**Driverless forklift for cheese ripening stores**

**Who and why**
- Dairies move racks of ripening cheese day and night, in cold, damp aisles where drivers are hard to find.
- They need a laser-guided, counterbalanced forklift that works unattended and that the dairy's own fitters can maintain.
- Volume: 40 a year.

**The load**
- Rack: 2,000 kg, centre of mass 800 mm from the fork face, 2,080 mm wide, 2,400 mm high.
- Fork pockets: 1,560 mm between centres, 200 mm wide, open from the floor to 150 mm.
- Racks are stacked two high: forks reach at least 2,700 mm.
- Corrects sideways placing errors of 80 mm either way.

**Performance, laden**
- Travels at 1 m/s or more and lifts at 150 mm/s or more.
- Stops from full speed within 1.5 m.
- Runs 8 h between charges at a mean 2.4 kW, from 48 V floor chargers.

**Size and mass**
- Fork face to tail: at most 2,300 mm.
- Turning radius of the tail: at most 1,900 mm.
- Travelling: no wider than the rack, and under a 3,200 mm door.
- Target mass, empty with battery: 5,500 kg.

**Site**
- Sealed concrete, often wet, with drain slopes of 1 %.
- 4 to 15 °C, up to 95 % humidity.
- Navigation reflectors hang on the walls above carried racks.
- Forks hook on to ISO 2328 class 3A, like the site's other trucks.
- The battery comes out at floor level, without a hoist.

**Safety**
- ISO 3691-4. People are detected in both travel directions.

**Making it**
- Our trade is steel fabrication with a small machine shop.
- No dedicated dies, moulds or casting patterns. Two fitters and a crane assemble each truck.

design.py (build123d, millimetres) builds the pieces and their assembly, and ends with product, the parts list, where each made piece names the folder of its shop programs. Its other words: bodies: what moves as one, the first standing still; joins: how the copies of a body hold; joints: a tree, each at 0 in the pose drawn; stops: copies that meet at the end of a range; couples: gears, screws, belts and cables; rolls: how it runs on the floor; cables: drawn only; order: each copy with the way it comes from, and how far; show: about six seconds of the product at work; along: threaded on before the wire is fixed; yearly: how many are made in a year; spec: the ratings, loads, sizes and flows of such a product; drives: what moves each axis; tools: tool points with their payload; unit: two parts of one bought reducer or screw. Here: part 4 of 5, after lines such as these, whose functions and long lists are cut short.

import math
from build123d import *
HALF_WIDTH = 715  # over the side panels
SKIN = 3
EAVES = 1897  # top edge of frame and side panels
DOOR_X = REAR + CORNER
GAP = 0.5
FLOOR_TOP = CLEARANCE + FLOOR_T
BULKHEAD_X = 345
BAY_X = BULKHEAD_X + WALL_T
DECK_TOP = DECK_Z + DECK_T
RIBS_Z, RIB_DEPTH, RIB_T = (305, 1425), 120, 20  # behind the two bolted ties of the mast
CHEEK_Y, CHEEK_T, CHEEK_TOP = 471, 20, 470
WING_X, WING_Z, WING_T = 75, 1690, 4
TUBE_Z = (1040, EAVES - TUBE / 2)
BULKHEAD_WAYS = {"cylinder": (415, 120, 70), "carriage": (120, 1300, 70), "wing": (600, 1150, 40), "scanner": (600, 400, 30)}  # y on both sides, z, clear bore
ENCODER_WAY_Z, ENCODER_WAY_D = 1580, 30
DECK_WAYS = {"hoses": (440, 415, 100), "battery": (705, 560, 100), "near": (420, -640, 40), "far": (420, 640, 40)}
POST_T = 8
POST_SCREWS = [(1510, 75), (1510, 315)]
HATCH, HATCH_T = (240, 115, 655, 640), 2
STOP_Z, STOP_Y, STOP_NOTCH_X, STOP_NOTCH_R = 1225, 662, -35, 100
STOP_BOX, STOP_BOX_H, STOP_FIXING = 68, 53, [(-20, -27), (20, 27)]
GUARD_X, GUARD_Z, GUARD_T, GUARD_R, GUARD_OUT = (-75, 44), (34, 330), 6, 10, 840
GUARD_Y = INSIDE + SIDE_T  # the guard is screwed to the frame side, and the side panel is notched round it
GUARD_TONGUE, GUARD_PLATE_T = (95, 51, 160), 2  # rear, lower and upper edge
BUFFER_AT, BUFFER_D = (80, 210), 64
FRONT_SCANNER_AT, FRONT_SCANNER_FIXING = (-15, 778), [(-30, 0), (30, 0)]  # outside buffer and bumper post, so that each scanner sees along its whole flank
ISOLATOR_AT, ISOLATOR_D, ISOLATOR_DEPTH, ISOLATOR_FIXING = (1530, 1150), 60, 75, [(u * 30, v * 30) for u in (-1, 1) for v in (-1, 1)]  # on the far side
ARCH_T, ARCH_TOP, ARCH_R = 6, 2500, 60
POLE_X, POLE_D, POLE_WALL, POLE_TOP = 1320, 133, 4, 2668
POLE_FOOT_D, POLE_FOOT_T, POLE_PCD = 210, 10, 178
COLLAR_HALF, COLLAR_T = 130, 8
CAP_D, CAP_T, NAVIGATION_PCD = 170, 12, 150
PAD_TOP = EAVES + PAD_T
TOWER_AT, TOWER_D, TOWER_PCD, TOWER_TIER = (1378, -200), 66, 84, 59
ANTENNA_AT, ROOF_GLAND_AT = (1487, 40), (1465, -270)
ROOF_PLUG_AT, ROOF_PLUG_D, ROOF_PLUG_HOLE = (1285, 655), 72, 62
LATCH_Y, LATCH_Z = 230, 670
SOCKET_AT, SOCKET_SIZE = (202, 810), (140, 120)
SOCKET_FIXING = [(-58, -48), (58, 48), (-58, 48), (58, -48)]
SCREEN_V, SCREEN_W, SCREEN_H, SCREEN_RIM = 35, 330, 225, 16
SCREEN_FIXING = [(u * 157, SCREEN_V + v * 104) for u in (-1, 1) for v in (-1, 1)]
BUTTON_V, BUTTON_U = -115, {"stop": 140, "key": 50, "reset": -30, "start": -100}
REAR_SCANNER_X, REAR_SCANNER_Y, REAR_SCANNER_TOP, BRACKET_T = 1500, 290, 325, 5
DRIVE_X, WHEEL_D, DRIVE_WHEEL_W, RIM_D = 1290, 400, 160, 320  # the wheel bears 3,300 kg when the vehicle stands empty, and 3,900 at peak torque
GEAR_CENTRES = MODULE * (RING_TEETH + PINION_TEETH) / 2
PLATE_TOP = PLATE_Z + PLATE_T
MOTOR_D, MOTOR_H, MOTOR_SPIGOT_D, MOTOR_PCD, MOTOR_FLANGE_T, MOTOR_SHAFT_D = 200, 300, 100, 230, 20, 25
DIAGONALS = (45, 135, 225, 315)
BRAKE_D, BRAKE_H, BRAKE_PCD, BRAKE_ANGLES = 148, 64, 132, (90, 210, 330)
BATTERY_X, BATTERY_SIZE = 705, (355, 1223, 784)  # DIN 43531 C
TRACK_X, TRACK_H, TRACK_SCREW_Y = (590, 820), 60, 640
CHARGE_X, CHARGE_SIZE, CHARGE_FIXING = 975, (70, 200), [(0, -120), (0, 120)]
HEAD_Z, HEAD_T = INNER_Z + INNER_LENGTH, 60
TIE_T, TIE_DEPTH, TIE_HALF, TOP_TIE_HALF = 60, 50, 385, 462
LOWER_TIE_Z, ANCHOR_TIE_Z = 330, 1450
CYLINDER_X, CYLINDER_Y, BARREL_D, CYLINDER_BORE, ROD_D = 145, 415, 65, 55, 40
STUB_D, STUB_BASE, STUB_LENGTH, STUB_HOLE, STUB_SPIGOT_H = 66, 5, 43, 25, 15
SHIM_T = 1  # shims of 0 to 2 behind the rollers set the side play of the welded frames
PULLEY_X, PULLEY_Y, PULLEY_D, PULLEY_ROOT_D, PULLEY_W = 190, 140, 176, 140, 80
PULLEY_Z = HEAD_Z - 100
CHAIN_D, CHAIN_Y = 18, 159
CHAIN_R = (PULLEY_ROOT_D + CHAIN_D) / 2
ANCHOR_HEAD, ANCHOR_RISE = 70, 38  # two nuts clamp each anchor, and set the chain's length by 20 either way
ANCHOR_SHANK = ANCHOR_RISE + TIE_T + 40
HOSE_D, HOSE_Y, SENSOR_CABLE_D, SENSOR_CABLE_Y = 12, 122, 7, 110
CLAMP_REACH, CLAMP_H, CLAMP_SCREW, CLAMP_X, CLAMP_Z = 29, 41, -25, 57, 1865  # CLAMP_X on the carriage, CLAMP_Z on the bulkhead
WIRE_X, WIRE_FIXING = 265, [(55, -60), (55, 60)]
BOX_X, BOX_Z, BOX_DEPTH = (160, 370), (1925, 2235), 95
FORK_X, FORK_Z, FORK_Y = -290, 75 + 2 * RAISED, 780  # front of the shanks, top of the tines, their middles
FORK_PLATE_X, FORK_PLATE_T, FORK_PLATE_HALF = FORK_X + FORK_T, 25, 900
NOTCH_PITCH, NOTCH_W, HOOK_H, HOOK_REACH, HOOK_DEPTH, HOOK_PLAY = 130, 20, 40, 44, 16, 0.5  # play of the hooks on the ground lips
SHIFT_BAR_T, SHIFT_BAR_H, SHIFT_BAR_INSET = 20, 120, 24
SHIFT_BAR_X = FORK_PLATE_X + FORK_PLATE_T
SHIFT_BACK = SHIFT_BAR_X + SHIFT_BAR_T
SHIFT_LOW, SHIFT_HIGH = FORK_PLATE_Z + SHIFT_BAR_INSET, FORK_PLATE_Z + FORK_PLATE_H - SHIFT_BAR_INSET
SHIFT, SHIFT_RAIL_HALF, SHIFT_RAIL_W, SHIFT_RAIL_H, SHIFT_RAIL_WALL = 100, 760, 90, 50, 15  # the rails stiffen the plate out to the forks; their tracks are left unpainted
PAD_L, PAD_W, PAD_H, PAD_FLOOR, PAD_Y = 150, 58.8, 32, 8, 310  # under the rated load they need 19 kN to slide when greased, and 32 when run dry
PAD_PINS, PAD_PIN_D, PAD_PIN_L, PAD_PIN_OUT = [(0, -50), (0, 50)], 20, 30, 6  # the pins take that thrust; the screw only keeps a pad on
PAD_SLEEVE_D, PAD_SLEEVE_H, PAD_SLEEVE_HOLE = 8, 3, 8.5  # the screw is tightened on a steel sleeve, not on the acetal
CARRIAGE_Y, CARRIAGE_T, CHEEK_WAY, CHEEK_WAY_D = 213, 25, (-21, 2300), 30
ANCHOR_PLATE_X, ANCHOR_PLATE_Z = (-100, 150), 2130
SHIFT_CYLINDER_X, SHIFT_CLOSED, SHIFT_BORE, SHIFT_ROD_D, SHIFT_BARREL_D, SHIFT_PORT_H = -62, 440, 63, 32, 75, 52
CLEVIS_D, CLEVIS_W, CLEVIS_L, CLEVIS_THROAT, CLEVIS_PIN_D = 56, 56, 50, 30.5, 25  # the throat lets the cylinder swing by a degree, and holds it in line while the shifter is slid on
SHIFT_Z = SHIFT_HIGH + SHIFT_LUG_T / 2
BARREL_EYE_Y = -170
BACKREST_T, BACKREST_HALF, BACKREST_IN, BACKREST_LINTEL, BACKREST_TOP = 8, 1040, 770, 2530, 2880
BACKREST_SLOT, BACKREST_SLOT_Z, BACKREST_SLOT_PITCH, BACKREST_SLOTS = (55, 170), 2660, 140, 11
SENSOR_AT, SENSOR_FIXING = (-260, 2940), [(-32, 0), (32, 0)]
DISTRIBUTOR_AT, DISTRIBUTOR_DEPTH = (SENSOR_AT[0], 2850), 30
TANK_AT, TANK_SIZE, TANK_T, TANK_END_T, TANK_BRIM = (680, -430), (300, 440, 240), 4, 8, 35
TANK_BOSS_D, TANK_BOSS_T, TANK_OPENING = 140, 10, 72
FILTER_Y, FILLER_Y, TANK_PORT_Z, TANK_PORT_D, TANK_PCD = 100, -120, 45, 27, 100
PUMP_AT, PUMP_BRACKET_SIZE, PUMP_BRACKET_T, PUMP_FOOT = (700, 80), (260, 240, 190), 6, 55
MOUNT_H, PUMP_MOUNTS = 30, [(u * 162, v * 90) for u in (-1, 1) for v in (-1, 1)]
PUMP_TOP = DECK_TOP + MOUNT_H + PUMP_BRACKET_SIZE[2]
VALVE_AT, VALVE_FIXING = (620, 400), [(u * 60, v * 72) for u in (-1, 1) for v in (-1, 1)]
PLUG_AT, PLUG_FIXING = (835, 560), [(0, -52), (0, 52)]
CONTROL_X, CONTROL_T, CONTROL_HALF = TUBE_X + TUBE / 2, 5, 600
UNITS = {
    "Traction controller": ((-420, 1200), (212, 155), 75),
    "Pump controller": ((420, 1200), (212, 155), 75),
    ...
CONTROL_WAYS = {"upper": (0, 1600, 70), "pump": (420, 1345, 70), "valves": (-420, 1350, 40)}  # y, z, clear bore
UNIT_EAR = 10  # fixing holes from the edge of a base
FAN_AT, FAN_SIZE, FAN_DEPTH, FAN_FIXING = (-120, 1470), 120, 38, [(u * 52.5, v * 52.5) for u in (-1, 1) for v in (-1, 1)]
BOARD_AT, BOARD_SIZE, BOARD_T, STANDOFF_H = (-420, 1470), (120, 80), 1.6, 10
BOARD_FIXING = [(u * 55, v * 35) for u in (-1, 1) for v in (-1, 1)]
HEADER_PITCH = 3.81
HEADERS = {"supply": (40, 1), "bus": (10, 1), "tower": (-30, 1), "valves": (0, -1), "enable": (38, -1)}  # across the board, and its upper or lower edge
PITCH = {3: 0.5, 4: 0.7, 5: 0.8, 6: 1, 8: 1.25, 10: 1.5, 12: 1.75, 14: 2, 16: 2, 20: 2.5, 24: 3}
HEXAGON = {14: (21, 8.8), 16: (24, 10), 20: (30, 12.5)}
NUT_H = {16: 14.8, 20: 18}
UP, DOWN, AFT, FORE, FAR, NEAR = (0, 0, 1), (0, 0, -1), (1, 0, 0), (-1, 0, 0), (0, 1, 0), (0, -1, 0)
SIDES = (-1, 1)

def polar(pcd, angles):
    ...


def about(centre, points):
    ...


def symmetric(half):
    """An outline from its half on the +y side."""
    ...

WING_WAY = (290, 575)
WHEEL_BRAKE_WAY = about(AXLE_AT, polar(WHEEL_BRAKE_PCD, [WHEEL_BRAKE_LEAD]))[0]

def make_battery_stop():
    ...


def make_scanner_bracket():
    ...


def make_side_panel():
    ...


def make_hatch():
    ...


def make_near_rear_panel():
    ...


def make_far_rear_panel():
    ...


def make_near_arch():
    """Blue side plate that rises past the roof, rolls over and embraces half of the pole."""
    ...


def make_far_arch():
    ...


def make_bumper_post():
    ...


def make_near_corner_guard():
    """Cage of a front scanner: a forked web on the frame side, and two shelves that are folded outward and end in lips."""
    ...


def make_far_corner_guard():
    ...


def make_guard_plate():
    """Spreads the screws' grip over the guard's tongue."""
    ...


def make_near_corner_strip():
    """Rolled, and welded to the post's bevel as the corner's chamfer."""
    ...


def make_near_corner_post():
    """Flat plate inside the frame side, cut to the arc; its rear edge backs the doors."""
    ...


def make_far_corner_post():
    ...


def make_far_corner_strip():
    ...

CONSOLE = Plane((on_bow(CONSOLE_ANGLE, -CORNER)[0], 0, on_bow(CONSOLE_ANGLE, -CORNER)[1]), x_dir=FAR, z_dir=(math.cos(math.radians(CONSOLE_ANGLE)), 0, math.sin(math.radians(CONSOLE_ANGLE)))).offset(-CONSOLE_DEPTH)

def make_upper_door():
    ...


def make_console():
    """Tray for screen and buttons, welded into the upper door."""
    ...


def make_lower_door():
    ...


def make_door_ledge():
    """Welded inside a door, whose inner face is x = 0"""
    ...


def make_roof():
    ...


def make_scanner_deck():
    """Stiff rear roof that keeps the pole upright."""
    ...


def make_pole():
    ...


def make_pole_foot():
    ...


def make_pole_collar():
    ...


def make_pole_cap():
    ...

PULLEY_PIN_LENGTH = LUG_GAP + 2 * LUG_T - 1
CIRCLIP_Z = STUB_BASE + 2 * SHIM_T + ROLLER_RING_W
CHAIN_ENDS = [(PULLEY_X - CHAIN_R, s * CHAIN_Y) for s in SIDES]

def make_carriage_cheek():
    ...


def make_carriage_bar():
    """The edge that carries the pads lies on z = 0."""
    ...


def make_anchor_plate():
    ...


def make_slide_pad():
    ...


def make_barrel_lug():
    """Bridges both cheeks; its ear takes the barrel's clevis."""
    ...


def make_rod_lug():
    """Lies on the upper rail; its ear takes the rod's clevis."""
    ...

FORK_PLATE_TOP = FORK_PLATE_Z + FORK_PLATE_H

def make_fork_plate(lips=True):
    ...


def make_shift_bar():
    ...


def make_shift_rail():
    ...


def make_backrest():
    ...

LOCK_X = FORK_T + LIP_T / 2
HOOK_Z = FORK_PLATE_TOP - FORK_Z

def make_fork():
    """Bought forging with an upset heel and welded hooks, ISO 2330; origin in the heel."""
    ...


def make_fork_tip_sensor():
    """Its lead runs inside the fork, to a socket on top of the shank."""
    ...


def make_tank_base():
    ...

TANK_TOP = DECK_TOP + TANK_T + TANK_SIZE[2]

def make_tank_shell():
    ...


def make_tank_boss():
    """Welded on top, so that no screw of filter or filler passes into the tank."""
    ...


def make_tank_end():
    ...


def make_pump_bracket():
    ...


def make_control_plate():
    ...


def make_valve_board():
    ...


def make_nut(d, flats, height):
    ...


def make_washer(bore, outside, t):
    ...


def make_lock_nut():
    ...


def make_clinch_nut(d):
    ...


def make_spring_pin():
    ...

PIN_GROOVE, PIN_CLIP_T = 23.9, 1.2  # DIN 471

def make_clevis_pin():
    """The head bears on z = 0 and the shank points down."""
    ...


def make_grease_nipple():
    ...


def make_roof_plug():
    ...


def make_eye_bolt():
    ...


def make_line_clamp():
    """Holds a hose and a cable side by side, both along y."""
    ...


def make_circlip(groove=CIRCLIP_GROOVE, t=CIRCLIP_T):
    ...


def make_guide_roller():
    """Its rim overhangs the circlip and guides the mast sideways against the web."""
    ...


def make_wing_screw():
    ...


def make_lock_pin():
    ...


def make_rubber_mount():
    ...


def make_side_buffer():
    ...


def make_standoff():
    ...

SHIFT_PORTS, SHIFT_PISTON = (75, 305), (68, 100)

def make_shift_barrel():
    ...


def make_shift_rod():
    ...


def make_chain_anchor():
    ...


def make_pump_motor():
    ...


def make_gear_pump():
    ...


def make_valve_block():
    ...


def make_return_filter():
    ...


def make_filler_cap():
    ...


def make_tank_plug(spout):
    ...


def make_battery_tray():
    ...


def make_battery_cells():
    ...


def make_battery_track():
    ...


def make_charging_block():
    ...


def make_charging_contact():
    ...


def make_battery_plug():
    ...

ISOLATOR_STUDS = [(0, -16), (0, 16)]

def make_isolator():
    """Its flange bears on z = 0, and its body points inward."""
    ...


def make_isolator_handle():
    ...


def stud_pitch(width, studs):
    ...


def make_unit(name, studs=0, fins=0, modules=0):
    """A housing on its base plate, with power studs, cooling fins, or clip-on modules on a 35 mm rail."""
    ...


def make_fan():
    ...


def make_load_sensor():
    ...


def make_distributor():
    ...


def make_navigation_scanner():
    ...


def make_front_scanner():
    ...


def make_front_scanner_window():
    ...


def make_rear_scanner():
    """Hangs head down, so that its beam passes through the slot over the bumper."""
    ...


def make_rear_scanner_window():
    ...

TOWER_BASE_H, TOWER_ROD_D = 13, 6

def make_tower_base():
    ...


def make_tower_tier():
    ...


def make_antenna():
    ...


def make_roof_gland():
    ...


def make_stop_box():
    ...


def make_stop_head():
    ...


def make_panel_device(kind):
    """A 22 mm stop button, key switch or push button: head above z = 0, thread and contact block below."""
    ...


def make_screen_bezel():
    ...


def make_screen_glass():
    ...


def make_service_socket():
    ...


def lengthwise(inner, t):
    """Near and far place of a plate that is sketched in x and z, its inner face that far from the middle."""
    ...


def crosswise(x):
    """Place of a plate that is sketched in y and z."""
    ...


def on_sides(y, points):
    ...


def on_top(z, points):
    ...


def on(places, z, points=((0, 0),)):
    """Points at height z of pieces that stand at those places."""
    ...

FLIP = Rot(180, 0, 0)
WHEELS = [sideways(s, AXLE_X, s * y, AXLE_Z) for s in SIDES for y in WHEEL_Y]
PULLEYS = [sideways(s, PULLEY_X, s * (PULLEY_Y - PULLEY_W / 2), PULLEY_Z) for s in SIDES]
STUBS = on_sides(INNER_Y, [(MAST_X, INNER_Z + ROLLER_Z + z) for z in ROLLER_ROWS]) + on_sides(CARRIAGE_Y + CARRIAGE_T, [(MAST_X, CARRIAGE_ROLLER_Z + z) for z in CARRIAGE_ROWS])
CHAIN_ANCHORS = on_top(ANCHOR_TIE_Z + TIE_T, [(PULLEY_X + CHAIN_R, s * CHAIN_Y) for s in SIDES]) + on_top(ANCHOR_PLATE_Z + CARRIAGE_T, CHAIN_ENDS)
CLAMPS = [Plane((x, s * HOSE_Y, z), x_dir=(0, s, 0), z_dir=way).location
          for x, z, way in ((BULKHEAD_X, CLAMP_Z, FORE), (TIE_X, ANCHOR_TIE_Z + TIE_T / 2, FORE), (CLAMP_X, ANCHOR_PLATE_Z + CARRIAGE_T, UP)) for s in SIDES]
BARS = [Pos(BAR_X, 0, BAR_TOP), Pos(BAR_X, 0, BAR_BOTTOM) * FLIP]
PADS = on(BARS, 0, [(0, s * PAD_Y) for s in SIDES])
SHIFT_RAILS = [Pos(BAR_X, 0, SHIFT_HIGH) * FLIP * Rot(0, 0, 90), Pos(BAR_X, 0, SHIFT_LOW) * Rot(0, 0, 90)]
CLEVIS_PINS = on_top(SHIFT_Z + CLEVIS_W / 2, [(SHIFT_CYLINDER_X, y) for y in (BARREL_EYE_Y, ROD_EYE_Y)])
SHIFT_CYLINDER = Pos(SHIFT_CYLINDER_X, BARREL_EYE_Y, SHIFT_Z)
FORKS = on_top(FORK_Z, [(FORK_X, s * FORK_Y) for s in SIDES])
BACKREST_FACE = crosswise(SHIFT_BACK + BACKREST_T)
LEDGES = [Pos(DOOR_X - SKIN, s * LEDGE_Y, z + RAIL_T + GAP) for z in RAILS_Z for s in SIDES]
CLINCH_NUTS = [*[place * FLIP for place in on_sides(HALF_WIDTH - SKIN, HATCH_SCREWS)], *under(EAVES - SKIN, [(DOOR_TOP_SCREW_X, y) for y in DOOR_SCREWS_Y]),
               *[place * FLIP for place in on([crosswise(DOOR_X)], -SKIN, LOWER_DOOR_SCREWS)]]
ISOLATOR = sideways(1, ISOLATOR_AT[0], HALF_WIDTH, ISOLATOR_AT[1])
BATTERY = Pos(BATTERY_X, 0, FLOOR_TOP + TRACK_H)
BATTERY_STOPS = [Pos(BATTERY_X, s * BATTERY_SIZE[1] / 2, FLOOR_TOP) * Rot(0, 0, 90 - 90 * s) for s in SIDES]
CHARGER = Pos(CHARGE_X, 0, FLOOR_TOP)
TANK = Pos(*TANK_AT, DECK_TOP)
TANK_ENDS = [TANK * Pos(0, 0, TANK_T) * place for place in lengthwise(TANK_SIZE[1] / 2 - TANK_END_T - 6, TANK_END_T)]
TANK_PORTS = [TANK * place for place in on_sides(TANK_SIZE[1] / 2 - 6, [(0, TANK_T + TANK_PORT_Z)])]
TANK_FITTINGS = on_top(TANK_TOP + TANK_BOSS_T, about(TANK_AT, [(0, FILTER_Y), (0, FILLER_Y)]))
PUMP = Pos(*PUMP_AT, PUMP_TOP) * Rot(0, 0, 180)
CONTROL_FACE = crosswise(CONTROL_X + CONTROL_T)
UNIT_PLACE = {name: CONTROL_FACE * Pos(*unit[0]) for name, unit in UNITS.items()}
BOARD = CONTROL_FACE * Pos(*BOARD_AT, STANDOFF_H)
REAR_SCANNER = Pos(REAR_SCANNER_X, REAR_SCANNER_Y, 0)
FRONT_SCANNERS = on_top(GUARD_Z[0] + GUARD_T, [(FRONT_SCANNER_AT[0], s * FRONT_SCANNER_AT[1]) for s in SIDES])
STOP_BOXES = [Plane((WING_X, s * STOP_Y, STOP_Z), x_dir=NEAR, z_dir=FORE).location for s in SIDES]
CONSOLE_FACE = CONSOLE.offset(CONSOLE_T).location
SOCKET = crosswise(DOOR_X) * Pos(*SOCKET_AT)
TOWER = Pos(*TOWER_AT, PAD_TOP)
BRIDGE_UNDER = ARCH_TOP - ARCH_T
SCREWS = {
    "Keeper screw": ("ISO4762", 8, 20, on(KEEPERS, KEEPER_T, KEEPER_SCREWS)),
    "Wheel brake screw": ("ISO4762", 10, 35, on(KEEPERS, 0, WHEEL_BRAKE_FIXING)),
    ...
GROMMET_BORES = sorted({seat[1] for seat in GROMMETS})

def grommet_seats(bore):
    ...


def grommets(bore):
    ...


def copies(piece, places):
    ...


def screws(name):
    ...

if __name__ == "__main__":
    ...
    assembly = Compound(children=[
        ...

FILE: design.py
        *copies(make_guide_roller(), on(STUBS, STUB_BASE + SHIM_T)),  # Guide roller
        *copies(make_circlip(), on(STUBS, CIRCLIP_Z + 0.05)),  # Circlip
        *copies(make_chain_anchor(), on(CHAIN_ANCHORS, ANCHOR_RISE)),  # Chain anchor
        *copies(make_nut(20, HEXAGON[20][0], NUT_H[20]), [place * FLIP for place in on(CHAIN_ANCHORS[:2], -TIE_T) + on(CHAIN_ANCHORS[2:], -CARRIAGE_T)] + CHAIN_ANCHORS),  # Anchor nut
        *copies(make_line_clamp(), CLAMPS),  # Line clamp
        Pos(WIRE_X, 0, HEAD_Z) * FLIP * make_eye_bolt(),  # Wire eye-1
        *copies(make_carriage_cheek(), lengthwise(CARRIAGE_Y, CARRIAGE_T)),  # Carriage cheek
        *copies(make_carriage_bar(), BARS),  # Carriage bar
        Pos(0, 0, ANCHOR_PLATE_Z) * make_anchor_plate(),  # Anchor plate-1
        *copies(make_slide_pad(), PADS),  # Slide pad
        *copies(make_spring_pin(), on(PADS, 0, PAD_PINS)),  # Pad pin
        *copies(make_washer(6.2, PAD_SLEEVE_D, PAD_SLEEVE_H), PADS),  # Pad sleeve
        Pos(0, 0, SHIFT_HIGH) * make_barrel_lug(),  # Barrel lug-1
        Pos(0, 0, SHIFT_HIGH) * make_rod_lug(),  # Rod lug-1
        SHIFT_CYLINDER * make_shift_barrel(),  # Shift cylinder barrel-1
        SHIFT_CYLINDER * Pos(0, SHIFT, 0) * make_shift_rod(),  # Shift cylinder rod-1
        *copies(make_clevis_pin(), CLEVIS_PINS),  # Clevis pin
        *copies(make_circlip(PIN_GROOVE, PIN_CLIP_T), on(CLEVIS_PINS, -CLEVIS_W - GAP - PIN_CLIP_T - 0.05)),  # Pin circlip
        crosswise(FORK_PLATE_X) * make_fork_plate(),  # Fork plate-1
        *copies(make_shift_bar(), [Pos(SHIFT_BAR_X, 0, z) for z in (SHIFT_HIGH - SHIFT_BAR_H / 2, SHIFT_LOW + SHIFT_BAR_H / 2)]),  # Shift bar
        *copies(make_shift_rail(), SHIFT_RAILS),  # Shift rail
        *copies(make_grease_nipple(), [place * FLIP for place in on(SHIFT_RAILS, 0, [(s * PAD_Y, 0) for s in SIDES])]),  # Grease nipple
        crosswise(SHIFT_BACK) * make_backrest(),  # Backrest-1
        BACKREST_FACE * Pos(*SENSOR_AT) * make_load_sensor(),  # Load sensor-1
        BACKREST_FACE * Pos(*DISTRIBUTOR_AT) * make_distributor(),  # Sensor distributor-1
        *copies(make_fork(), FORKS),  # Fork
        *copies(make_fork_tip_sensor(), FORKS),  # Fork tip sensor
        *copies(make_lock_pin(), on(FORKS, HOOK_Z + HOOK_H, [(LOCK_X, 0)])),  # Fork lock pin
        *copies(make_battery_track(), on_top(FLOOR_TOP, [(x, 0) for x in TRACK_X])),  # Battery track
        BATTERY * make_battery_tray(),  # Battery tray-1
        BATTERY * make_battery_cells(),  # Battery cells-1
        *copies(make_battery_stop(), BATTERY_STOPS),  # Battery stop
        CHARGER * make_charging_block(),  # Charging block-1
        *copies(make_charging_contact(), on([CHARGER], 0, [(0, s * 50) for s in SIDES])),  # Charging contact
        Pos(*PLUG_AT, DECK_TOP) * make_battery_plug(),  # Battery plug-1
        ISOLATOR * make_isolator(),  # Isolator-1
        ISOLATOR * make_isolator_handle(),  # Isolator handle-1
        TANK * make_tank_base(),  # Tank base-1
        TANK * Pos(0, 0, TANK_T) * make_tank_shell(),  # Tank shell-1
        *copies(make_tank_end(), TANK_ENDS),  # Tank end
        *copies(make_tank_boss(), on(TANK_FITTINGS, -TANK_BOSS_T)),  # Tank boss
        TANK_PORTS[0] * make_tank_plug(False),  # Drain plug-1
        TANK_PORTS[1] * make_tank_plug(True),  # Suction fitting-1
        TANK_FITTINGS[0] * make_return_filter(),  # Return filter-1
        TANK_FITTINGS[1] * make_filler_cap(),  # Filler cap-1
        *copies(make_rubber_mount(), on_top(DECK_TOP, about(PUMP_AT, PUMP_MOUNTS))),  # Rubber mount
        Pos(*PUMP_AT, DECK_TOP + MOUNT_H) * make_pump_bracket(),  # Pump bracket-1
        PUMP * make_pump_motor(),  # Pump motor-1
        PUMP * make_gear_pump(),  # Gear pump-1
        *copies(make_lock_nut(), [place * FLIP for place in on([PUMP], -PUMP_BRACKET_T, polar(MOTOR_PCD, DIAGONALS))]),  # Pump nut
        Pos(*VALVE_AT, DECK_TOP) * make_valve_block(),  # Valve block-1
        crosswise(CONTROL_X) * make_control_plate(),  # Control plate-1
        UNIT_PLACE["Traction controller"] * make_unit("Traction controller", studs=5),  # Traction controller-1
        UNIT_PLACE["Pump controller"] * make_unit("Pump controller", studs=5),  # Pump controller-1
        UNIT_PLACE["Steering controller"] * make_unit("Steering controller", studs=5),  # Steering controller-1
        UNIT_PLACE["Main contactor"] * make_unit("Main contactor", studs=2),  # Main contactor-1
        UNIT_PLACE["Main fuse"] * make_unit("Main fuse", studs=2),  # Main fuse-1
        UNIT_PLACE["Steering fuse"] * make_unit("Steering fuse", studs=2),  # Steering fuse-1
        UNIT_PLACE["Control fuse"] * make_unit("Control fuse", studs=2),  # Control fuse-1
        UNIT_PLACE["Key relay"] * make_unit("Key relay", studs=2),  # Key relay-1
        UNIT_PLACE["Charge contactor"] * make_unit("Charge contactor", studs=2),  # Charge contactor-1
        UNIT_PLACE["Converter"] * make_unit("Converter", fins=9),  # Converter-1
        UNIT_PLACE["Vehicle computer"] * make_unit("Vehicle computer", fins=12),  # Vehicle computer-1
        UNIT_PLACE["Safety controller"] * make_unit("Safety controller", modules=7),  # Safety controller-1
        UNIT_PLACE["Terminal strip"] * make_unit("Terminal strip", modules=18),  # Terminal strip-1
        UNIT_PLACE["Radio"] * make_unit("Radio"),  # Radio-1
        CONTROL_FACE * Pos(*FAN_AT) * make_fan(),  # Fan-1
        *copies(make_standoff(), on([BOARD], -STANDOFF_H, BOARD_FIXING)),  # Standoff
        BOARD * make_valve_board(),  # Valve board-1
        REAR_SCANNER * Pos(0, 0, FLOOR_TOP) * make_scanner_bracket(),  # Scanner bracket-1
        REAR_SCANNER * make_rear_scanner(),  # Rear safety scanner-1
        REAR_SCANNER * make_rear_scanner_window(),  # Rear scanner window-1
        *copies(make_front_scanner(), FRONT_SCANNERS),  # Front safety scanner
        *copies(make_front_scanner_window(), FRONT_SCANNERS),  # Front scanner window
        Location() * make_near_corner_guard(),  # Near corner guard-1
        Location() * make_far_corner_guard(),  # Far corner guard-1
        *copies(make_guard_plate(), lengthwise(GUARD_Y + GUARD_T, GUARD_PLATE_T)),  # Guard plate
        *copies(make_stop_box(), STOP_BOXES),  # Emergency stop box
        *copies(make_stop_head(), on(STOP_BOXES, STOP_BOX_H)),  # Emergency stop button
        *copies(make_side_panel(), lengthwise(HALF_WIDTH - SKIN, SKIN)),  # Side panel
        *copies(make_hatch(), lengthwise(HALF_WIDTH, HATCH_T)),  # Hatch
        *copies(make_side_buffer(), on_sides(HALF_WIDTH, [BUFFER_AT])),  # Side buffer
        lengthwise(HALF_WIDTH - SKIN, SKIN)[0] * make_near_rear_panel(),  # Near rear panel-1
        lengthwise(HALF_WIDTH - SKIN, SKIN)[1] * make_far_rear_panel(),  # Far rear panel-1
        Location() * make_near_corner_post(),  # Near corner post-1
        Location() * make_far_corner_post(),  # Far corner post-1
        Location() * make_near_corner_strip(),  # Near corner strip-1
        Location() * make_far_corner_strip(),  # Far corner strip-1
        Location() * make_near_arch(),  # Near arch-1
        Location() * make_far_arch(),  # Far arch-1
        *copies(make_bumper_post(), lengthwise(HALF_WIDTH + ARCH_T, POST_T)),  # Bumper post
        Pos(0, 0, EAVES) * make_roof(),  # Roof-1
        Pos(0, 0, EAVES) * make_scanner_deck(),  # Scanner deck-1
        Pos(POLE_X, 0, PAD_TOP) * make_pole_foot(),  # Pole foot-1
        Pos(POLE_X, 0, PAD_TOP + POLE_FOOT_T) * make_pole(),  # Pole-1
        Pos(POLE_X, 0, BRIDGE_UNDER - COLLAR_T) * make_pole_collar(),  # Pole collar-1
        Pos(POLE_X, 0, POLE_TOP) * make_pole_cap(),  # Pole cap-1
        Pos(POLE_X, 0, POLE_TOP + CAP_T) * make_navigation_scanner(),  # Navigation scanner-1
        TOWER * make_tower_base(),  # Signal tower base-1
        TOWER * Pos(0, 0, TOWER_BASE_H) * make_tower_tier(),  # Red lamp-1
        TOWER * Pos(0, 0, TOWER_BASE_H + TOWER_TIER) * make_tower_tier(),  # Green lamp-1
        TOWER * Pos(0, 0, TOWER_BASE_H + 2 * TOWER_TIER) * make_tower_tier(),  # Amber lamp-1
        TOWER * Pos(0, 0, TOWER_BASE_H + 3 * TOWER_TIER) * make_tower_tier(),  # Sounder-1
        Pos(*ANTENNA_AT, PAD_TOP) * make_antenna(),  # Antenna-1
        Pos(*ROOF_GLAND_AT, PAD_TOP) * make_roof_gland(),  # Roof gland-1
        *copies(make_roof_plug(), on_top(PAD_TOP, symmetric([ROOF_PLUG_AT]))),  # Roof plug
        *grommets(14),  # Grommet 14 mm
        *grommets(30),  # Grommet 30 mm
        *grommets(40),  # Grommet 40 mm
        *grommets(70),  # Grommet 70 mm
        *grommets(100),  # Grommet 100 mm
        Location() * make_upper_door(),  # Upper door-1
        CONSOLE.location * make_console(),  # Console-1
        CONSOLE_FACE * make_screen_bezel(),  # Screen-1
        CONSOLE_FACE * make_screen_glass(),  # Screen glass-1
        CONSOLE_FACE * Pos(BUTTON_U["stop"], BUTTON_V) * make_panel_device("stop"),  # Console emergency stop-1
        CONSOLE_FACE * Pos(BUTTON_U["key"], BUTTON_V) * make_panel_device("key"),  # Key switch-1
        *copies(make_panel_device("push"), on([CONSOLE_FACE], 0, [(BUTTON_U[use], BUTTON_V) for use in ("reset", "start")])),  # Push button
        *copies(make_nut(22, 26, 2.5), [place * FLIP for place in on([CONSOLE.location], 0, [(u, BUTTON_V) for u in BUTTON_U.values()])]),  # Button nut
        crosswise(DOOR_X - SKIN) * make_lower_door(),  # Lower door-1
        *copies(make_door_ledge(), LEDGES),  # Door ledge
        *copies(make_wing_screw(), on([crosswise(DOOR_X)], 0, [(s * LATCH_Y, LATCH_Z) for s in SIDES])),  # Door wing screw
        SOCKET * make_service_socket(),  # Service socket-1
        *copies(make_clinch_nut(6), CLINCH_NUTS),  # Clinch nut M6
        *copies(make_clinch_nut(4), [place * FLIP for place in on([CONSOLE.location], 0, SCREEN_FIXING) + on([SOCKET], -SKIN, SOCKET_FIXING)]),  # Clinch nut M4
        *copies(make_washer(8.4, 20, ARCH_T), on_sides(HALF_WIDTH, POST_SCREWS[:1])),  # Post spacer
        *screws("Drive guard screw"),  # Drive guard screw
        *screws("Clamp screw"),  # Clamp screw
        *screws("Slewing ring screw"),  # Slewing ring screw
        *screws("Ring gear screw"),  # Ring gear screw
        *screws("Gearbox screw"),  # Gearbox screw
        *screws("Wheel bolt"),  # Wheel bolt
        *screws("Traction motor screw"),  # Traction motor screw
        *screws("Brake screw"),  # Brake screw
        *screws("Steering motor screw"),  # Steering motor screw
        *screws("Pinion screw"),  # Pinion screw
        *screws("Encoder screw"),  # Encoder screw
        *screws("Set screw"),  # Set screw
        *screws("Drive plate bolt"),  # Drive plate bolt
        *screws("Ballast rod"),  # Ballast rod
        *screws("Track screw"),  # Track screw
        *screws("Battery stop screw"),  # Battery stop screw
        *screws("Charging block screw"),  # Charging block screw
        *screws("Bracket screw"),  # Bracket screw
        *screws("Rear scanner screw"),  # Rear scanner screw
        *screws("Tank screw"),  # Tank screw
        *screws("Tank fitting screw"),  # Tank fitting screw
        *screws("Mount screw"),  # Mount screw
        *screws("Gear pump screw"),  # Gear pump screw
        *screws("Pump screw"),  # Pump screw
        *screws("Valve block screw"),  # Valve block screw
        *screws("Plug screw"),  # Plug screw
        *screws("Pulley pin screw"),  # Pulley pin screw
        *screws("Pad screw"),  # Pad screw
        *screws("Cylinder foot screw"),  # Cylinder foot screw
        *screws("Steady screw"),  # Steady screw
        *screws("Rod screw"),  # Rod screw
        *screws("Wire encoder screw"),  # Wire encoder screw
        *screws("Junction box screw"),  # Junction box screw
        *screws("Mast bolt"),  # Mast bolt
        *screws("Fork stop screw"),  # Fork stop screw
        *screws("Keeper screw"),  # Keeper screw
        *screws("Wheel brake screw"),  # Wheel brake screw
        *screws("Isolator screw"),  # Isolator screw
        *screws("Backrest screw"),  # Backrest screw
        *screws("Sensor screw"),  # Sensor screw
        *screws("Unit screw"),  # Unit screw
        *screws("Fan screw"),  # Fan screw
        *screws("Board screw"),  # Board screw
        *screws("Control plate screw"),  # Control plate screw
        *screws("Stop box screw"),  # Stop box screw
        *screws("Corner post screw"),  # Corner post screw
        *screws("Panel screw"),  # Panel screw
        *screws("Hatch screw"),  # Hatch screw
        *screws("Front scanner screw"),  # Front scanner screw
        *screws("Guard screw"),  # Guard screw
        *screws("Roof screw"),  # Roof screw
        *screws("Scanner deck screw"),  # Scanner deck screw
        *screws("Pole screw"),  # Pole screw
        *screws("Navigation scanner screw"),  # Navigation scanner screw
        *screws("Tower screw"),  # Tower screw
        *screws("Arch screw"),  # Arch screw
        *screws("Bridge screw"),  # Bridge screw
        *screws("Bumper post screw"),  # Bumper post screw
        *screws("Screen screw"),  # Screen screw
        *screws("Door top screw"),  # Door top screw
        *screws("Door foot screw"),  # Door foot screw
        *screws("Socket screw"),  # Socket screw
        *screws("Lower door screw"),  # Lower door screw
    ])


# ---------------------------------------------------------------- product

WHITE, BLUE, BLACK, GREY = "#e8e8d8 paint", "#1f2a86 paint", "black paint", "dark grey paint"
S235, S355 = "mild steel S235", "structural steel S355"


def made(material, finish, *names):
    return {name: {"folder": name.lower().replace(" ", "_"), "material": material, "finish": finish} for name in names}


def bought(name, material, finish, grams, threads=()):
    return {"bought": name, "material": material, "finish": finish, "grams": grams, "threads": list(threads)}


def thread(male, d, z0, z1, points=((0, 0),), pitch=None):
    return [{"male": male, "d": d, "pitch": pitch or PITCH[d], "from": [u, v, z0], "to": [u, v, z1]} for u, v in points]


def no(name, *numbers):
    return [f"{name}-{k}" for k in numbers]


def first(name, count):
    return no(name, *range(1, count + 1))


def every(*sets):
    return [copy for name in sets for copy in first(name, len(SCREWS[name][3]))]


def joined(kind, ones, others):
    """Each of the ones to each of the others."""
    return [[a, b, kind] for a in ones for b in others]


def paired(kind, ones, others):
    return [[a, b, kind] for a, b in zip(ones, others)]


def put(names, way=None, travel=100):
    names = [names] if isinstance(names, str) else names
    return {"put": names, "from": list(way), "travel": travel} if way else {"put": names}


def from_sides(near, far, travel=100):
    return [put(near, NEAR, travel), put(far, FAR, travel)]

def screwed(*sets):
    """One step for the screws of a set that go in the same way."""
    steps = []
    for name in sets:
        length, places = SCREWS[name][2:]
        ways = {}
        for k, place in enumerate(places, 1):
            ways.setdefault(tuple(round(v, 4) for v in place.z_axis.direction), []).append(f"{name}-{k}")
        steps += [put(names, way, length + 5) for way, names in ways.items()]
    return steps


def passed(names, *path):
    """Put in by several straight moves, listed from the place outward."""
    return {"put": names, "path": list(path)}


def group(name, steps, way, travel):
    """Built aside, then put in as one."""
    return [{"group": name, "steps": steps}, put("@" + name, way, travel)]


def hinge(name, on_body, place, **more):
    return {"name": name, "type": "hinge", "on": on_body, "moves": name, "at": list(place.position), "axis": [round(v) for v in place.z_axis.direction], **more}


def bearing(kind, k):
    return [f"{kind} bearing inner ring-{k}", f"{kind} bearing outer ring-{k}"]


def way_of(place, sign=1):
    return [sign * round(v) for v in place.z_axis.direction]


HUBS = ["Braked hub-1", "Wheel hub-1", "Braked hub-2", "Wheel hub-2"]


def housing_steps(housing, kind, k, place, washers):
    """Bearings, spacer and thrust washers into a wheel or pulley."""
    out, back = way_of(place), way_of(place, -1)
    return [put(housing), put(bearing(kind, 2 * k - 1), back, 40), put(f"{kind} spacer-{k}", out, 90), put(bearing(kind, 2 * k), out, 40),
            put(f"Thrust washer-{washers + 2 * k - 1}", back, 10), put(f"Thrust washer-{washers + 2 * k}", out, 10)]


def wheel_steps(k):
    place = WHEELS[k - 1]
    brake = [put([f"Wheel brake {part}-{(k + 1) // 2}" for part in ("body", "disc")], way_of(place, -1), 60)] * (k % 2)
    return group(f"load wheel {k}", [*housing_steps(HUBS[k - 1], "Wheel", k, place, 0), put(f"Load tyre-{k}", way_of(place), 110), *brake], FORE, 350)


def pulley_steps(k):
    return [*group(f"pulley {k}", housing_steps(f"Chain pulley-{k}", "Pulley", k, PULLEYS[k - 1], 8), DOWN, 200), put(f"Pulley pin-{k}", way_of(PULLEYS[k - 1], -1), PULLEY_PIN_LENGTH + 1)]


def roller_steps(numbers):
    return [step for k in numbers for step in (put(f"Roller shim-{k}", way_of(STUBS[k - 1]), 50), put([f"Guide roller inner ring-{k}", f"Guide roller-{k}"], way_of(STUBS[k - 1]), 50), put(f"Circlip-{k}", way_of(STUBS[k - 1]), 20))]


def anchor_steps(k):
    return [*group(f"chain anchor {k}", [put(f"Chain anchor-{k}"), put(f"Anchor nut-{k + 4}", DOWN, ANCHOR_SHANK)], UP, 120), put(f"Anchor nut-{k}", DOWN, 90)]


def clamp_steps(*numbers):
    return [put(no(name, *numbers), way_of(CLAMPS[numbers[0] - 1]), 55) for name in ("Line clamp", "Clamp screw")]


def grommets_in(wall):
    return [f"Grommet {bore} mm-{k}" for bore in GROMMET_BORES for k, (host, place) in enumerate(grommet_seats(bore), 1) if host == wall]


def cylinder_steps(k, way):
    return group(f"lift cylinder {k}", [put([f"Lift cylinder barrel-{k}", f"Lift cylinder rod-{k}"]), put(f"Cylinder steady-{k}", UP, 1000)], way, 120)


def lead(d, finish, start, *moves, start_on="frame"):
    """A cable, hose or chain in straight runs and bends. A move gives the coordinates that change; "on" another body, "r" a bend's radius."""
    corners = [{**dict(zip("xyz", start)), "on": start_on}]
    for move in moves:
        corners.append({**corners[-1], "r": 3.5 * d, **move})
    spots = [Vector(corner["x"], corner["y"], corner["z"]) for corner in corners]
    runs = [b - a for a, b in zip(spots, spots[1:])]
    through = [(start_on, spots[0], runs[0])]
    for corner, spot, before, after in zip(corners[1:], spots[1:], runs, runs[1:]):
        room = min(run.length * (0.9 if run in (runs[0], runs[-1]) else 0.5) for run in (before, after))
        reach = min(corner["r"] * math.tan(math.radians(before.get_angle(after)) / 2), room)
        through += [(corner["on"], spot - before.normalized() * reach, before), (corner["on"], spot + after.normalized() * reach, after)]
    through.append((corners[-1]["on"], spots[-1], runs[-1]))
    apart = [point for point, last in zip(through, [None] + through) if not last or (point[1] - last[1]).length > 0.5]
    return {"d": d, "finish": finish, "through": [[body, [round(v, 1) for v in spot], [round(v, 3) for v in way.normalized()]] for body, spot, way in apart]}


def to(*point, **changes):
    return {**dict(zip("xyz", point)), **changes}


def wire(d, finish, start, lane, end):
    """Up or down to a lane, along it, and up or down to the end."""
    return lead(d, finish, start, to(z=lane), to(*end[:2]), to(z=end[2]))


def feed(d, finish, start, *moves, into):
    """Ends square to the control plate, in a unit's front."""
    return lead(d, finish, start, *moves, to(z=into[2]), to(y=into[1]), to(x=into[0]))


def service_loop(k):
    """Slack behind the console, which lets the upper door be stood beside the vehicle."""
    return [to(x=1490), to(z=1080 - 10 * k), to(x=1355 + 10 * k)]


def over_pulley(d, x):
    """Moves from the outer mast up, over a pulley on the inner mast, and down toward the carriage."""
    r = (PULLEY_ROOT_D + d) / 2
    return [to(x=PULLEY_X + r)] * (x != PULLEY_X + r) + [to(z=PULLEY_Z + r, on="inner mast", r=r), to(x=PULLEY_X - r, r=r)]


def port(name, u, v, depth):
    y, z = UNITS[name][0]
    return CONTROL_X + CONTROL_T + depth, y + u, z + v


def top(name, u, depth):
    return port(name, u, UNITS[name][1][1] / 2 - 2, depth)


def bottom(name, u, depth):
    return port(name, u, 2 - UNITS[name][1][1] / 2, depth)


def front(name, u, v):
    return port(name, u, v, UNITS[name][2])


def stud(name, k, du=0, dv=-9, out=8):
    """Where a lug leaves a power stud."""
    (width, height), depth = UNITS[name][1:]
    count = 5 if "controller" in name else 2
    return port(name, (k - (count - 1) / 2) * stud_pitch(width, count) + du, dv - (height / 4 if count > 2 else 0), depth + out)


def socket(name, u):
    return port(name, u, UNITS[name][1][1] / 6 + 24, UNITS[name][2] + 8)


def header(name, u=0):
    """A connector's mouth on the valve board."""
    return tuple((BOARD * Pos(HEADERS[name][0] + u, math.copysign(BOARD_SIZE[1] / 2 - 3, HEADERS[name][1]), BOARD_T + 4)).position)


TRACTION, PUMPING, STEERING, SAFETY, COMPUTER, STRIP = "Traction controller", "Pump controller", "Steering controller", "Safety controller", "Vehicle computer", "Terminal strip"
RED, DARK, ORANGE, SIGNAL, YELLOW, HOSE = "red rubber", "black rubber", "orange rubber", "grey rubber", "yellow rubber", "black rubber"
PLUG_Z, UNDER_TUBE, SIDE_LANE = DECK_TOP + 26, TUBE_Z[0] - 70, 678
CELL_TOP = FLOOR_TOP + TRACK_H + BATTERY_SIZE[2] - 70
VALVE_Z, U_TURN_Z = DECK_TOP + 64, ANCHOR_PLATE_Z + CARRIAGE_T + CLAMP_REACH
BEHIND_RIB = BAY_X + RIB_DEPTH + 17
ISOLATOR_IN, ISOLATOR_OUT = sorted((tuple((ISOLATOR * Pos(u - 9, v, -ISOLATOR_DEPTH - 8)).position) for u, v in ISOLATOR_STUDS), key=lambda point: point[2])
FORK_LEAD_Y, DISTRIBUTOR_X = FORK_Y - 40, SHIFT_BACK + BACKREST_T + DISTRIBUTOR_DEPTH / 2
PUMP_PORT_Z, CYLINDER_PORT_Z = PUMP_TOP - 80, BULKHEAD_WAYS["cylinder"][1] - 15

CHAINS = [lead(CHAIN_D, "blackened steel", (PULLEY_X + CHAIN_R, y, ANCHOR_TIE_Z + TIE_T + ANCHOR_RISE + ANCHOR_HEAD), *over_pulley(CHAIN_D, PULLEY_X + CHAIN_R),
               to(z=ANCHOR_PLATE_Z + CARRIAGE_T + ANCHOR_RISE + ANCHOR_HEAD, on="carriage")) for x, y in CHAIN_ENDS]

HOSES = [  # suction, pressure, return, lift cylinders, side shift
    lead(30, HOSE, (TANK_AT[0], TANK_AT[1] + TANK_SIZE[1] / 2 + 34, DECK_TOP + TANK_T + TANK_PORT_Z), to(y=-125), to(PUMP_AT[0], -35, PUMP_PORT_Z), to(y=PUMP_AT[1] - 65)),
    lead(20, HOSE, (PUMP_AT[0], PUMP_AT[1] + 65, PUMP_PORT_Z), to(y=190), to(VALVE_AT[0] + 45, 300, VALVE_Z), to(y=VALVE_AT[1] - 58)),
    lead(20, HOSE, (VALVE_AT[0] + 75, VALVE_AT[1], VALVE_Z), to(x=875), to(z=TANK_TOP + TANK_BOSS_T + 40), to(y=TANK_AT[1] + FILTER_Y), to(x=TANK_AT[0] + 42)),
    lead(16, HOSE, (VALVE_AT[0] - 75, CYLINDER_Y + 15, VALVE_Z), to(x=440), to(z=700), to(BEHIND_RIB, CYLINDER_Y, 500), to(z=CYLINDER_PORT_Z), to(x=CYLINDER_X + 60)),
    lead(16, HOSE, (VALVE_AT[0] - 75, CYLINDER_Y - 20, VALVE_Z), to(x=440), to(z=700), to(BEHIND_RIB, CYLINDER_Y - 30, 500), to(z=CYLINDER_PORT_Z), to(y=-CYLINDER_Y), to(x=CYLINDER_X + 60)),
    *[lead(HOSE_D, HOSE, (VALVE_AT[0] - 35 - 15 * s, VALVE_AT[1] - 58, VALVE_Z + 25), to(y=268 + 12 * s), to(z=BULKHEAD_WAYS["carriage"][1]), to(x=470 - 25 * s), to(y=s * HOSE_Y), *over_pulley(HOSE_D, 0),
           to(z=U_TURN_Z, on="carriage"), to(x=4), to(z=2270), to(SHIFT_CYLINDER_X, BARREL_EYE_Y + y, 2380), to(z=SHIFT_Z - SHIFT_PORT_H)) for s, y in zip(SIDES, SHIFT_PORTS)],
]

POWER = [
    *[lead(14, colour, (BATTERY_X, PLUG_AT[1] + dy, CELL_TOP), to(z=PLUG_Z), to(x=PLUG_AT[0] - 60)) for colour, dy in ((RED, 18), (DARK, -18))],
    lead(14, RED, (PLUG_AT[0] + 60, PLUG_AT[1] + 18, PLUG_Z), to(x=935), to(x=1015, z=UNDER_TUBE), to(x=1440), to(y=ISOLATOR_IN[1], z=ISOLATOR_IN[2]), to(*ISOLATOR_IN)),
    lead(14, RED, ISOLATOR_OUT, to(x=1440), to(y=290, z=UNITS["Main fuse"][0][1]), to(x=stud("Main fuse", 1)[0]), to(*stud("Main fuse", 1, 9, 0))),
    lead(14, DARK, (PLUG_AT[0] + 60, PLUG_AT[1] - 18, PLUG_Z), to(x=935), to(x=1015, z=UNDER_TUBE), to(x=stud(PUMPING, 1)[0]), to(y=stud(PUMPING, 1)[1]), to(*stud(PUMPING, 1))),
    lead(14, RED, stud("Main fuse", 0), to(z=1345), to(*stud("Main contactor", 0)[:2], 1270), to(*stud("Main contactor", 0, dv=9))),
    wire(14, RED, stud("Main contactor", 1), 1085, stud(PUMPING, 0)),
    wire(12, RED, stud("Main contactor", 1), 1060, stud(TRACTION, 4)),
    wire(12, DARK, stud(PUMPING, 1), 1030, stud(TRACTION, 3)),
    wire(6, RED, stud("Main contactor", 1), 1130, stud("Steering fuse", 1)),
    wire(6, RED, stud("Steering fuse", 0), 1105, stud(STEERING, 0)),
    wire(6, DARK, stud(TRACTION, 3), 1085, stud(STEERING, 1)),
    *[wire(11, ORANGE, stud(TRACTION, k), 870 + 20 * k, (DRIVE_X - MOTOR_D / 2 - 17, 30 * (k - 1), PLATE_TOP + MOTOR_H - 85)) for k in range(3)],
    *[wire(5, ORANGE, stud(STEERING, 2 + k), 940 + 10 * k, (DRIVE_X - 64, 10 * (k - 1) - GEAR_CENTRES, PLATE_TOP + 270)) for k in range(3)],
    *[lead(12, ORANGE, stud(PUMPING, 2 + k, 0, 0, 16), to(x=1235), to(y=CONTROL_WAYS["pump"][0] + 16 * (k - 1), z=CONTROL_WAYS["pump"][1]), to(x=960 + 16 * k),
           to(y=PUMP_AT[1] + 30 * (1 - k), z=PUMP_TOP + MOTOR_H - 108), to(x=PUMP_AT[0] + MOTOR_D / 2 + 30)) for k in range(3)],
    lead(11, RED, (CHARGE_X, 50, FLOOR_TOP + 35), to(z=UNDER_TUBE), to(x=stud("Charge contactor", 0)[0]), to(y=-40, z=1120), to(z=UNITS["Charge contactor"][0][1]), to(*stud("Charge contactor", 0, -9, 0))),
    lead(11, RED, stud("Charge contactor", 1), to(*stud("Main fuse", 0, dv=9))),
    lead(11, DARK, (CHARGE_X, -50, FLOOR_TOP + 35), to(z=UNDER_TUBE + 20), to(x=stud(TRACTION, 3)[0]), to(y=stud(TRACTION, 3)[1]), to(*stud(TRACTION, 3))),
    wire(5, RED, stud("Main fuse", 0), 1310, stud("Control fuse", 1)),
    lead(5, RED, stud("Control fuse", 0, dv=9), to(*stud("Key relay", 0))),
    lead(5, RED, stud("Key relay", 1, 9, 0), to(y=45), to(y=60, z=1450), to(*port("Converter", 2 * UNIT_EAR - UNITS["Converter"][1][0] / 2, -20, UNITS["Key relay"][2] + 8))),
    *[lead(3, RED, stud("Key relay", 1, 0, 0, 16), to(x=1180), to(*socket(name, u)[:2], 1330), to(*socket(name, u))) for name, u in ((TRACTION, 28), (STEERING, 10), (PUMPING, 12))],
    lead(3, DARK, bottom("Key relay", -25, 15), to(z=1390), to(y=-45), to(z=1290), to(1175, -55, 1270), to(z=1140), to(y=stud(STEERING, 1)[1]), to(z=stud(STEERING, 1, 0, 0)[2]), to(*stud(STEERING, 1, 0, 0, 16))),
    lead(5, DARK, stud(PUMPING, 1, 0, 0, 16), to(x=1200), to(y=bottom("Converter", -55, 30)[1], z=1370), to(x=bottom("Converter", -55, 30)[0]), to(*bottom("Converter", -55, 30))),
]

PANEL_WIRES = [  # 24 V in two cores, the valves' enable, Ethernet, CAN, torque off, contactor coils
    wire(7, SIGNAL, top("Converter", 0, 15), 1575, bottom(STRIP, 75, 15)),
    wire(5, SIGNAL, bottom(STRIP, -85, 15), 1650, bottom(SAFETY, 70, 15)),
    wire(6, YELLOW, top(STRIP, -70, 30), 1810, top(SAFETY, 60, 30)),
    wire(5, SIGNAL, bottom(STRIP, -75, 30), 1630, bottom(COMPUTER, 80, 30)),
    wire(5, SIGNAL, bottom(STRIP, -65, 22), 1562, (CONTROL_X + CONTROL_T + 22, FAN_AT[0] + 30, FAN_AT[1] + FAN_SIZE / 2)),
    wire(5, SIGNAL, top(STRIP, 75, 20), 1815, top("Radio", -30, 20)),
    wire(6, SIGNAL, bottom(STRIP, -55, 16), 1545, header("supply")),
    lead(5, YELLOW, bottom(SAFETY, -70, 16), to(z=1590), to(y=-300), to(z=1400), to(*header("enable")[:2]), to(*header("enable"))),
    wire(6, SIGNAL, top(COMPUTER, 0, 20), 1850, top("Radio", 20, 20)),
    wire(6, SIGNAL, top(COMPUTER, 60, 35), 1838, top(SAFETY, -46, 35)),
    lead(5, SIGNAL, (*header("bus")[:2], bottom(COMPUTER, 0, 0)[2]), to(*header("bus"))),
    wire(5, SIGNAL, bottom(COMPUTER, 90, 50), 1320, socket(TRACTION, 0)),
    wire(5, SIGNAL, socket(TRACTION, 22), 1295, socket(STEERING, -20)),
    wire(5, SIGNAL, socket(STEERING, 20), 1280, socket(PUMPING, -14)),
    wire(5, YELLOW, bottom(SAFETY, -66, 95), 1340, socket(TRACTION, 11)),
    wire(5, YELLOW, bottom(SAFETY, 23, 63), 1360, socket(STEERING, 0)),
    wire(5, YELLOW, bottom(SAFETY, 0, 83), 1455, socket(PUMPING, -26)),
    wire(5, YELLOW, bottom(SAFETY, 66, 45), 1300, top("Main contactor", -25, 45)),
    wire(5, YELLOW, bottom(SAFETY, 46, 40), 1585, top("Charge contactor", 0, 40)),
]

FIELD_CABLES = [
    # brakes, and the encoders of the three motors, of the travel, of the steering and of the lift
    wire(6, SIGNAL, socket(TRACTION, -22), 1290, (DRIVE_X - 30, -40, PLATE_TOP + MOTOR_H + BRAKE_H)),
    *[feed(6, YELLOW, (WHEEL_BRAKE_WAY[0], s * (CHEEK_Y + CHEEK_T), WHEEL_BRAKE_WAY[1]), to(y=s * 435), to(x=270), to(z=BULKHEAD_WAYS["cylinder"][1] + 12), to(x=DECK_WAYS["far"][0] + 10), to(y=s * (DECK_WAYS["far"][1] + 6), z=250),
           to(z=1205), to(x=500, y=s * SIDE_LANE), to(x=1225), into=front(SAFETY, s * 69, 18)) for s in SIDES],
    feed(6, YELLOW, (DRIVE_X + 15, 86, PLATE_TOP + MOTOR_H), into=front(SAFETY, 46, 0)),
    wire(6, SIGNAL, socket(TRACTION, -11), 1305, (DRIVE_X - 15, -86, PLATE_TOP + MOTOR_H)),
    wire(6, SIGNAL, socket(STEERING, -10), 1275, (DRIVE_X, -GEAR_CENTRES, PLATE_TOP + 330)),
    lead(6, SIGNAL, (*PUMP_AT, PUMP_TOP + MOTOR_H), to(z=CONTROL_WAYS["upper"][1]), to(x=900, y=14), to(x=socket(PUMPING, 0)[0]), to(y=socket(PUMPING, 27)[1]), to(*socket(PUMPING, 27))),
    feed(6, YELLOW, (DRIVE_X, GEAR_CENTRES, PLATE_TOP + 75), into=front(SAFETY, 69, -35)),
    feed(6, YELLOW, (WIRE_X + 60, 0, ENCODER_WAY_Z), to(x=450), to(600, -12, CONTROL_WAYS["upper"][1]), to(x=1270), into=front(SAFETY, 0, 0)),
    lead(1, "steel", (WIRE_X, 0, ANCHOR_TIE_Z + TIE_T + 125), to(z=HEAD_Z - 36, on="inner mast")),
    # valve coils
    *[lead(5, DARK, (VALVE_AT[0] + u * 40, VALVE_AT[1] + v * 28, DECK_TOP + 175), to(z=1230 + 8 * k), to(x=925 + 8 * k), to(y=header("valves", HEADER_PITCH * (2 * k - 3))[1]), to(z=CONTROL_WAYS["valves"][1]),
           to(x=header("valves")[0]), to(*header("valves", HEADER_PITCH * (2 * k - 3)))) for k, (u, v) in enumerate([(1, -1), (1, 1), (-1, -1), (-1, 1)])],
    # safety scanners, stop buttons and console
    *[feed(7, YELLOW, (-30, s * (FRONT_SCANNER_AT[1] - 52.5), 110), to(y=s * 565), to(z=BULKHEAD_WAYS["scanner"][1]), to(x=200), to(x=280, y=s * BULKHEAD_WAYS["scanner"][0]), to(x=DECK_WAYS["far"][0]),
           to(y=s * DECK_WAYS["far"][1], z=500), to(z=1190), to(x=490, y=s * SIDE_LANE), to(x=1240), into=front(SAFETY, s * 46, -35)) for s in SIDES],
    *[feed(6, YELLOW, (WING_X, s * STOP_Y, STOP_Z), to(x=150), to(280, s * BULKHEAD_WAYS["wing"][0], BULKHEAD_WAYS["wing"][1] + 8), to(x=400), to(x=500, y=s * SIDE_LANE), to(x=1255), into=front(SAFETY, s * 23, -18)) for s in SIDES],
    feed(7, YELLOW, (REAR_SCANNER_X + 60, REAR_SCANNER_Y - 40, REAR_SCANNER_TOP), to(z=600), to(x=1520), to(z=1100), to(x=1340, z=1300), into=front(SAFETY, 69, 0)),
    *[feed(5, YELLOW, tuple((CONSOLE_FACE * Pos(u, BUTTON_V, -50)).position), *service_loop(k), into=front(SAFETY, -23 * k, 35)) for k, (use, u) in enumerate(BUTTON_U.items()) if use != "key"],
    feed(5, RED, tuple((CONSOLE_FACE * Pos(BUTTON_U["key"], BUTTON_V, -50)).position), *service_loop(1), into=front("Key relay", 0, 12)),
    feed(7, SIGNAL, tuple((CONSOLE_FACE * Pos(-70, SCREEN_V - 40, -45)).position), *service_loop(4), into=front(COMPUTER, -5, -20)),
    feed(6, SIGNAL, (DOOR_X - 35, *SOCKET_AT), to(x=1500), to(z=1200), to(x=1430, z=1350), into=front(COMPUTER, -55, -50)),
    # on the roof: navigation scanner, antenna, signal tower, and the service lead that hangs over the doors
    feed(8, SIGNAL, (POLE_X, 0, POLE_TOP + CAP_T - 10), into=front(COMPUTER, 45, 65)),
    feed(5, DARK, (*ANTENNA_AT, EAVES), into=front("Radio", 0, 30)),
    lead(6, SIGNAL, (*TOWER_AT, PAD_TOP), to(z=1570), to(y=header("tower")[1]), to(x=header("tower")[0]), to(*header("tower"))),
    lead(6, "#6a84a8 plastic", front(COMPUTER, 85, 45), to(x=ROOF_GLAND_AT[0]), to(y=ROOF_GLAND_AT[1]), to(z=PAD_TOP + 50), to(1590, -318, PAD_TOP + 40, r=40),
         *[to(*point, r=300) for point in ((1630, -382, 1674), (1650, -274, 1461), (1665, -260, 1284), (1676, -41, 953), (1690, 285, 624))],
         to(1676, 354, 485, r=100), to(1676, 540, 430, r=50), to(1685, 440, 660, r=200), to(1725, *SOCKET_AT), to(x=DOOR_X + 9)),
    # through the near wing to the junction box, and over the pulleys to load sensor, fork tips and side shift encoder
    lead(7, "white rubber", front(STRIP, -30, 0), to(x=1275), to(y=-SIDE_LANE), to(z=BULKHEAD_WAYS["wing"][1] - 8), to(x=500), to(x=400, y=-BULKHEAD_WAYS["wing"][0]), to(x=WING_WAY[0]), to(y=-WING_WAY[1], z=1300),
         to(z=1930), to(x=364), to(z=2240), to(x=189, z=2228), to(x=134, z=2295), to(x=90, z=2250), to(x=112, z=2180), to(x=115, y=-520, z=2130), to(x=BOX_X[0])),
    lead(SENSOR_CABLE_D, "white rubber", (BOX_X[1], -510, 1965), to(x=420), to(y=-SENSOR_CABLE_Y), to(x=BULKHEAD_X - CLAMP_REACH), to(z=CLAMP_Z - 85), *over_pulley(SENSOR_CABLE_D, 0), to(z=U_TURN_Z, on="carriage"), to(x=CHEEK_WAY[0]), to(z=CHEEK_WAY[1]),
         to(y=SENSOR_AT[0]), to(z=2623), to(x=-30, z=2730), to(x=DISTRIBUTOR_X, z=2780, on="shifter"), to(z=DISTRIBUTOR_AT[1] - 20)),
    lead(5, DARK, (DISTRIBUTOR_X, SENSOR_AT[0], DISTRIBUTOR_AT[1] + 20), to(z=SENSOR_AT[1] - 25), start_on="shifter"),
    *[lead(5, DARK, (FORK_X + 28, s * FORK_LEAD_Y, FORK_PLATE_TOP + HOOK_H), to(z=2600), to(y=s * 5 * BACKREST_SLOT_PITCH, z=BACKREST_SLOT_Z), to(x=DISTRIBUTOR_X + 8), to(z=DISTRIBUTOR_AT[1]),
           to(y=DISTRIBUTOR_AT[0] + s * 24), start_on="shifter") for s in SIDES],
    lead(SENSOR_CABLE_D, DARK, (BOX_X[1], -530, 1985), to(x=440), to(y=SENSOR_CABLE_Y), to(x=BULKHEAD_X - CLAMP_REACH), to(z=CLAMP_Z - 85), *over_pulley(SENSOR_CABLE_D, 0), to(z=U_TURN_Z, on="carriage"), to(x=-15), to(z=2270),
         to(SHIFT_CYLINDER_X, BARREL_EYE_Y + 200, 2380), to(z=SHIFT_Z - SHIFT_BARREL_D / 2)),
]

GEARBOX = "drive unit gearbox, spur and bevel, 35:1, oil bath, 4500 kg wheel load"
TRACTION_MOTOR = "AC traction motor 48 V 4.5 kW, 21 N m, 2500 rpm, with encoder and two-channel safety encoder"
STEERING_GEAR_MOTOR = "brushless planetary gear motor 48 V 1.2 kW, 63:1, 225 N m, shaft 32 for 7 kN radial, with encoder"
SLEWING_BEARING = "bolted crossed roller bearing 160 x 295 x 35, static 173 kN"
BALL_BEARING = "deep groove ball bearing 6310-2RS, 50 x 110 x 27"
MAST_ROLLER = "mast guide roller bearing 50 x 123.4 x 39.5, sealed, 34 kN"
LIFT_CYLINDER = "hydraulic cylinder 55/40 x 1370, single acting, with flow regulator and hose-burst valve, 180 bar"
SHIFT_RAM = "hydraulic cylinder 63/32 x 200, clevis 25 at both ends, 180 bar, with position encoder"
DRIVE_TYRE = "polyurethane drive wheel 400 x 160, 4500 kg"
BRAKE = "spring-applied brake 32 N m, 24 V, bore 25"
WHEEL_BRAKE = "spring-applied multi-disc load wheel brake 400 N m, 24 V"
FORGED_FORK = "forged fork ISO 2330, 125 x 50 x 1600, class 3A, 2000 kg at 800, with tip sensor 24 V"
MAIN_SWITCH = "battery isolator 48 V 400 A, breaks under load, with lockable handle"
ANGLE_ENCODER = "absolute multi-turn safety encoder 58 mm, CANopen Safety, 24 V"
LEAD_BATTERY = "lead-acid traction battery 48 V 620 Ah, DIN 43531 C, with central watering"
PUMP_UNIT = "pump unit, AC motor 48 V 8 kW with gear pump 14 cm3, 29 l/min, 160 bar"
CHARGING_SET = "floor charging contact set 48 V 150 A"
REAR_LASER, FRONT_LASER = "safety laser scanner 190 degrees, 24 V", "safety laser scanner 270 degrees, 24 V"
STOP_STATION = "emergency stop box with rear cable entry, twist release, 2 NC"
SIGNAL_TOWER = "LED signal tower 66 mm, 24 V, red, green, amber and sounder"
TOUCH_PANEL = "touch panel 12 inch, 24 V"
BUTTON_THREAD = thread(True, 22, 0, -14, pitch=1)

PIECES = {
    **made(S355, GREY, "Frame side", "Bulkhead", "Battery wall", "Deck", "Mast rib", "Wheel cheek", "Drive wall", "Rear rail", "Drive plate"),
    **made(S235, GREY, "Cross tube", "Short ballast slab", "Long ballast slab", "Battery guide", "Battery stop", "Scanner bracket", "Drive guard"),
    **made(S235, WHITE, "Near wing", "Far wing", "Bumper", "Bumper lip", "Side panel", "Hatch", "Near rear panel", "Far rear panel", "Bumper post", "Guard plate",
           "Roof", "Pole", "Pole foot", "Pole collar", "Pole cap"),
    **made(S235, BLUE, "Near arch", "Far arch"),
    **made(S355, BLUE, "Near corner guard", "Far corner guard"),
    **made(S235, WHITE, "Near corner post", "Far corner post", "Near corner strip", "Far corner strip"),
    **made("aluminium 5052-H32", WHITE, "Upper door", "Console", "Lower door", "Door ledge"),  # one person lifts a door
    **made(S355, BLACK, "Mast foot", "Outer upright", "Lower tie", "Anchor tie", "Top tie", "Cylinder steady", "Inner upright", "Inner tie", "Mast head", "Pulley lug", "Roller stub",
           "Carriage cheek", "Carriage bar", "Anchor plate", "Barrel lug", "Rod lug", "Fork plate", "Shift bar", "Shift rail", "Backrest"),
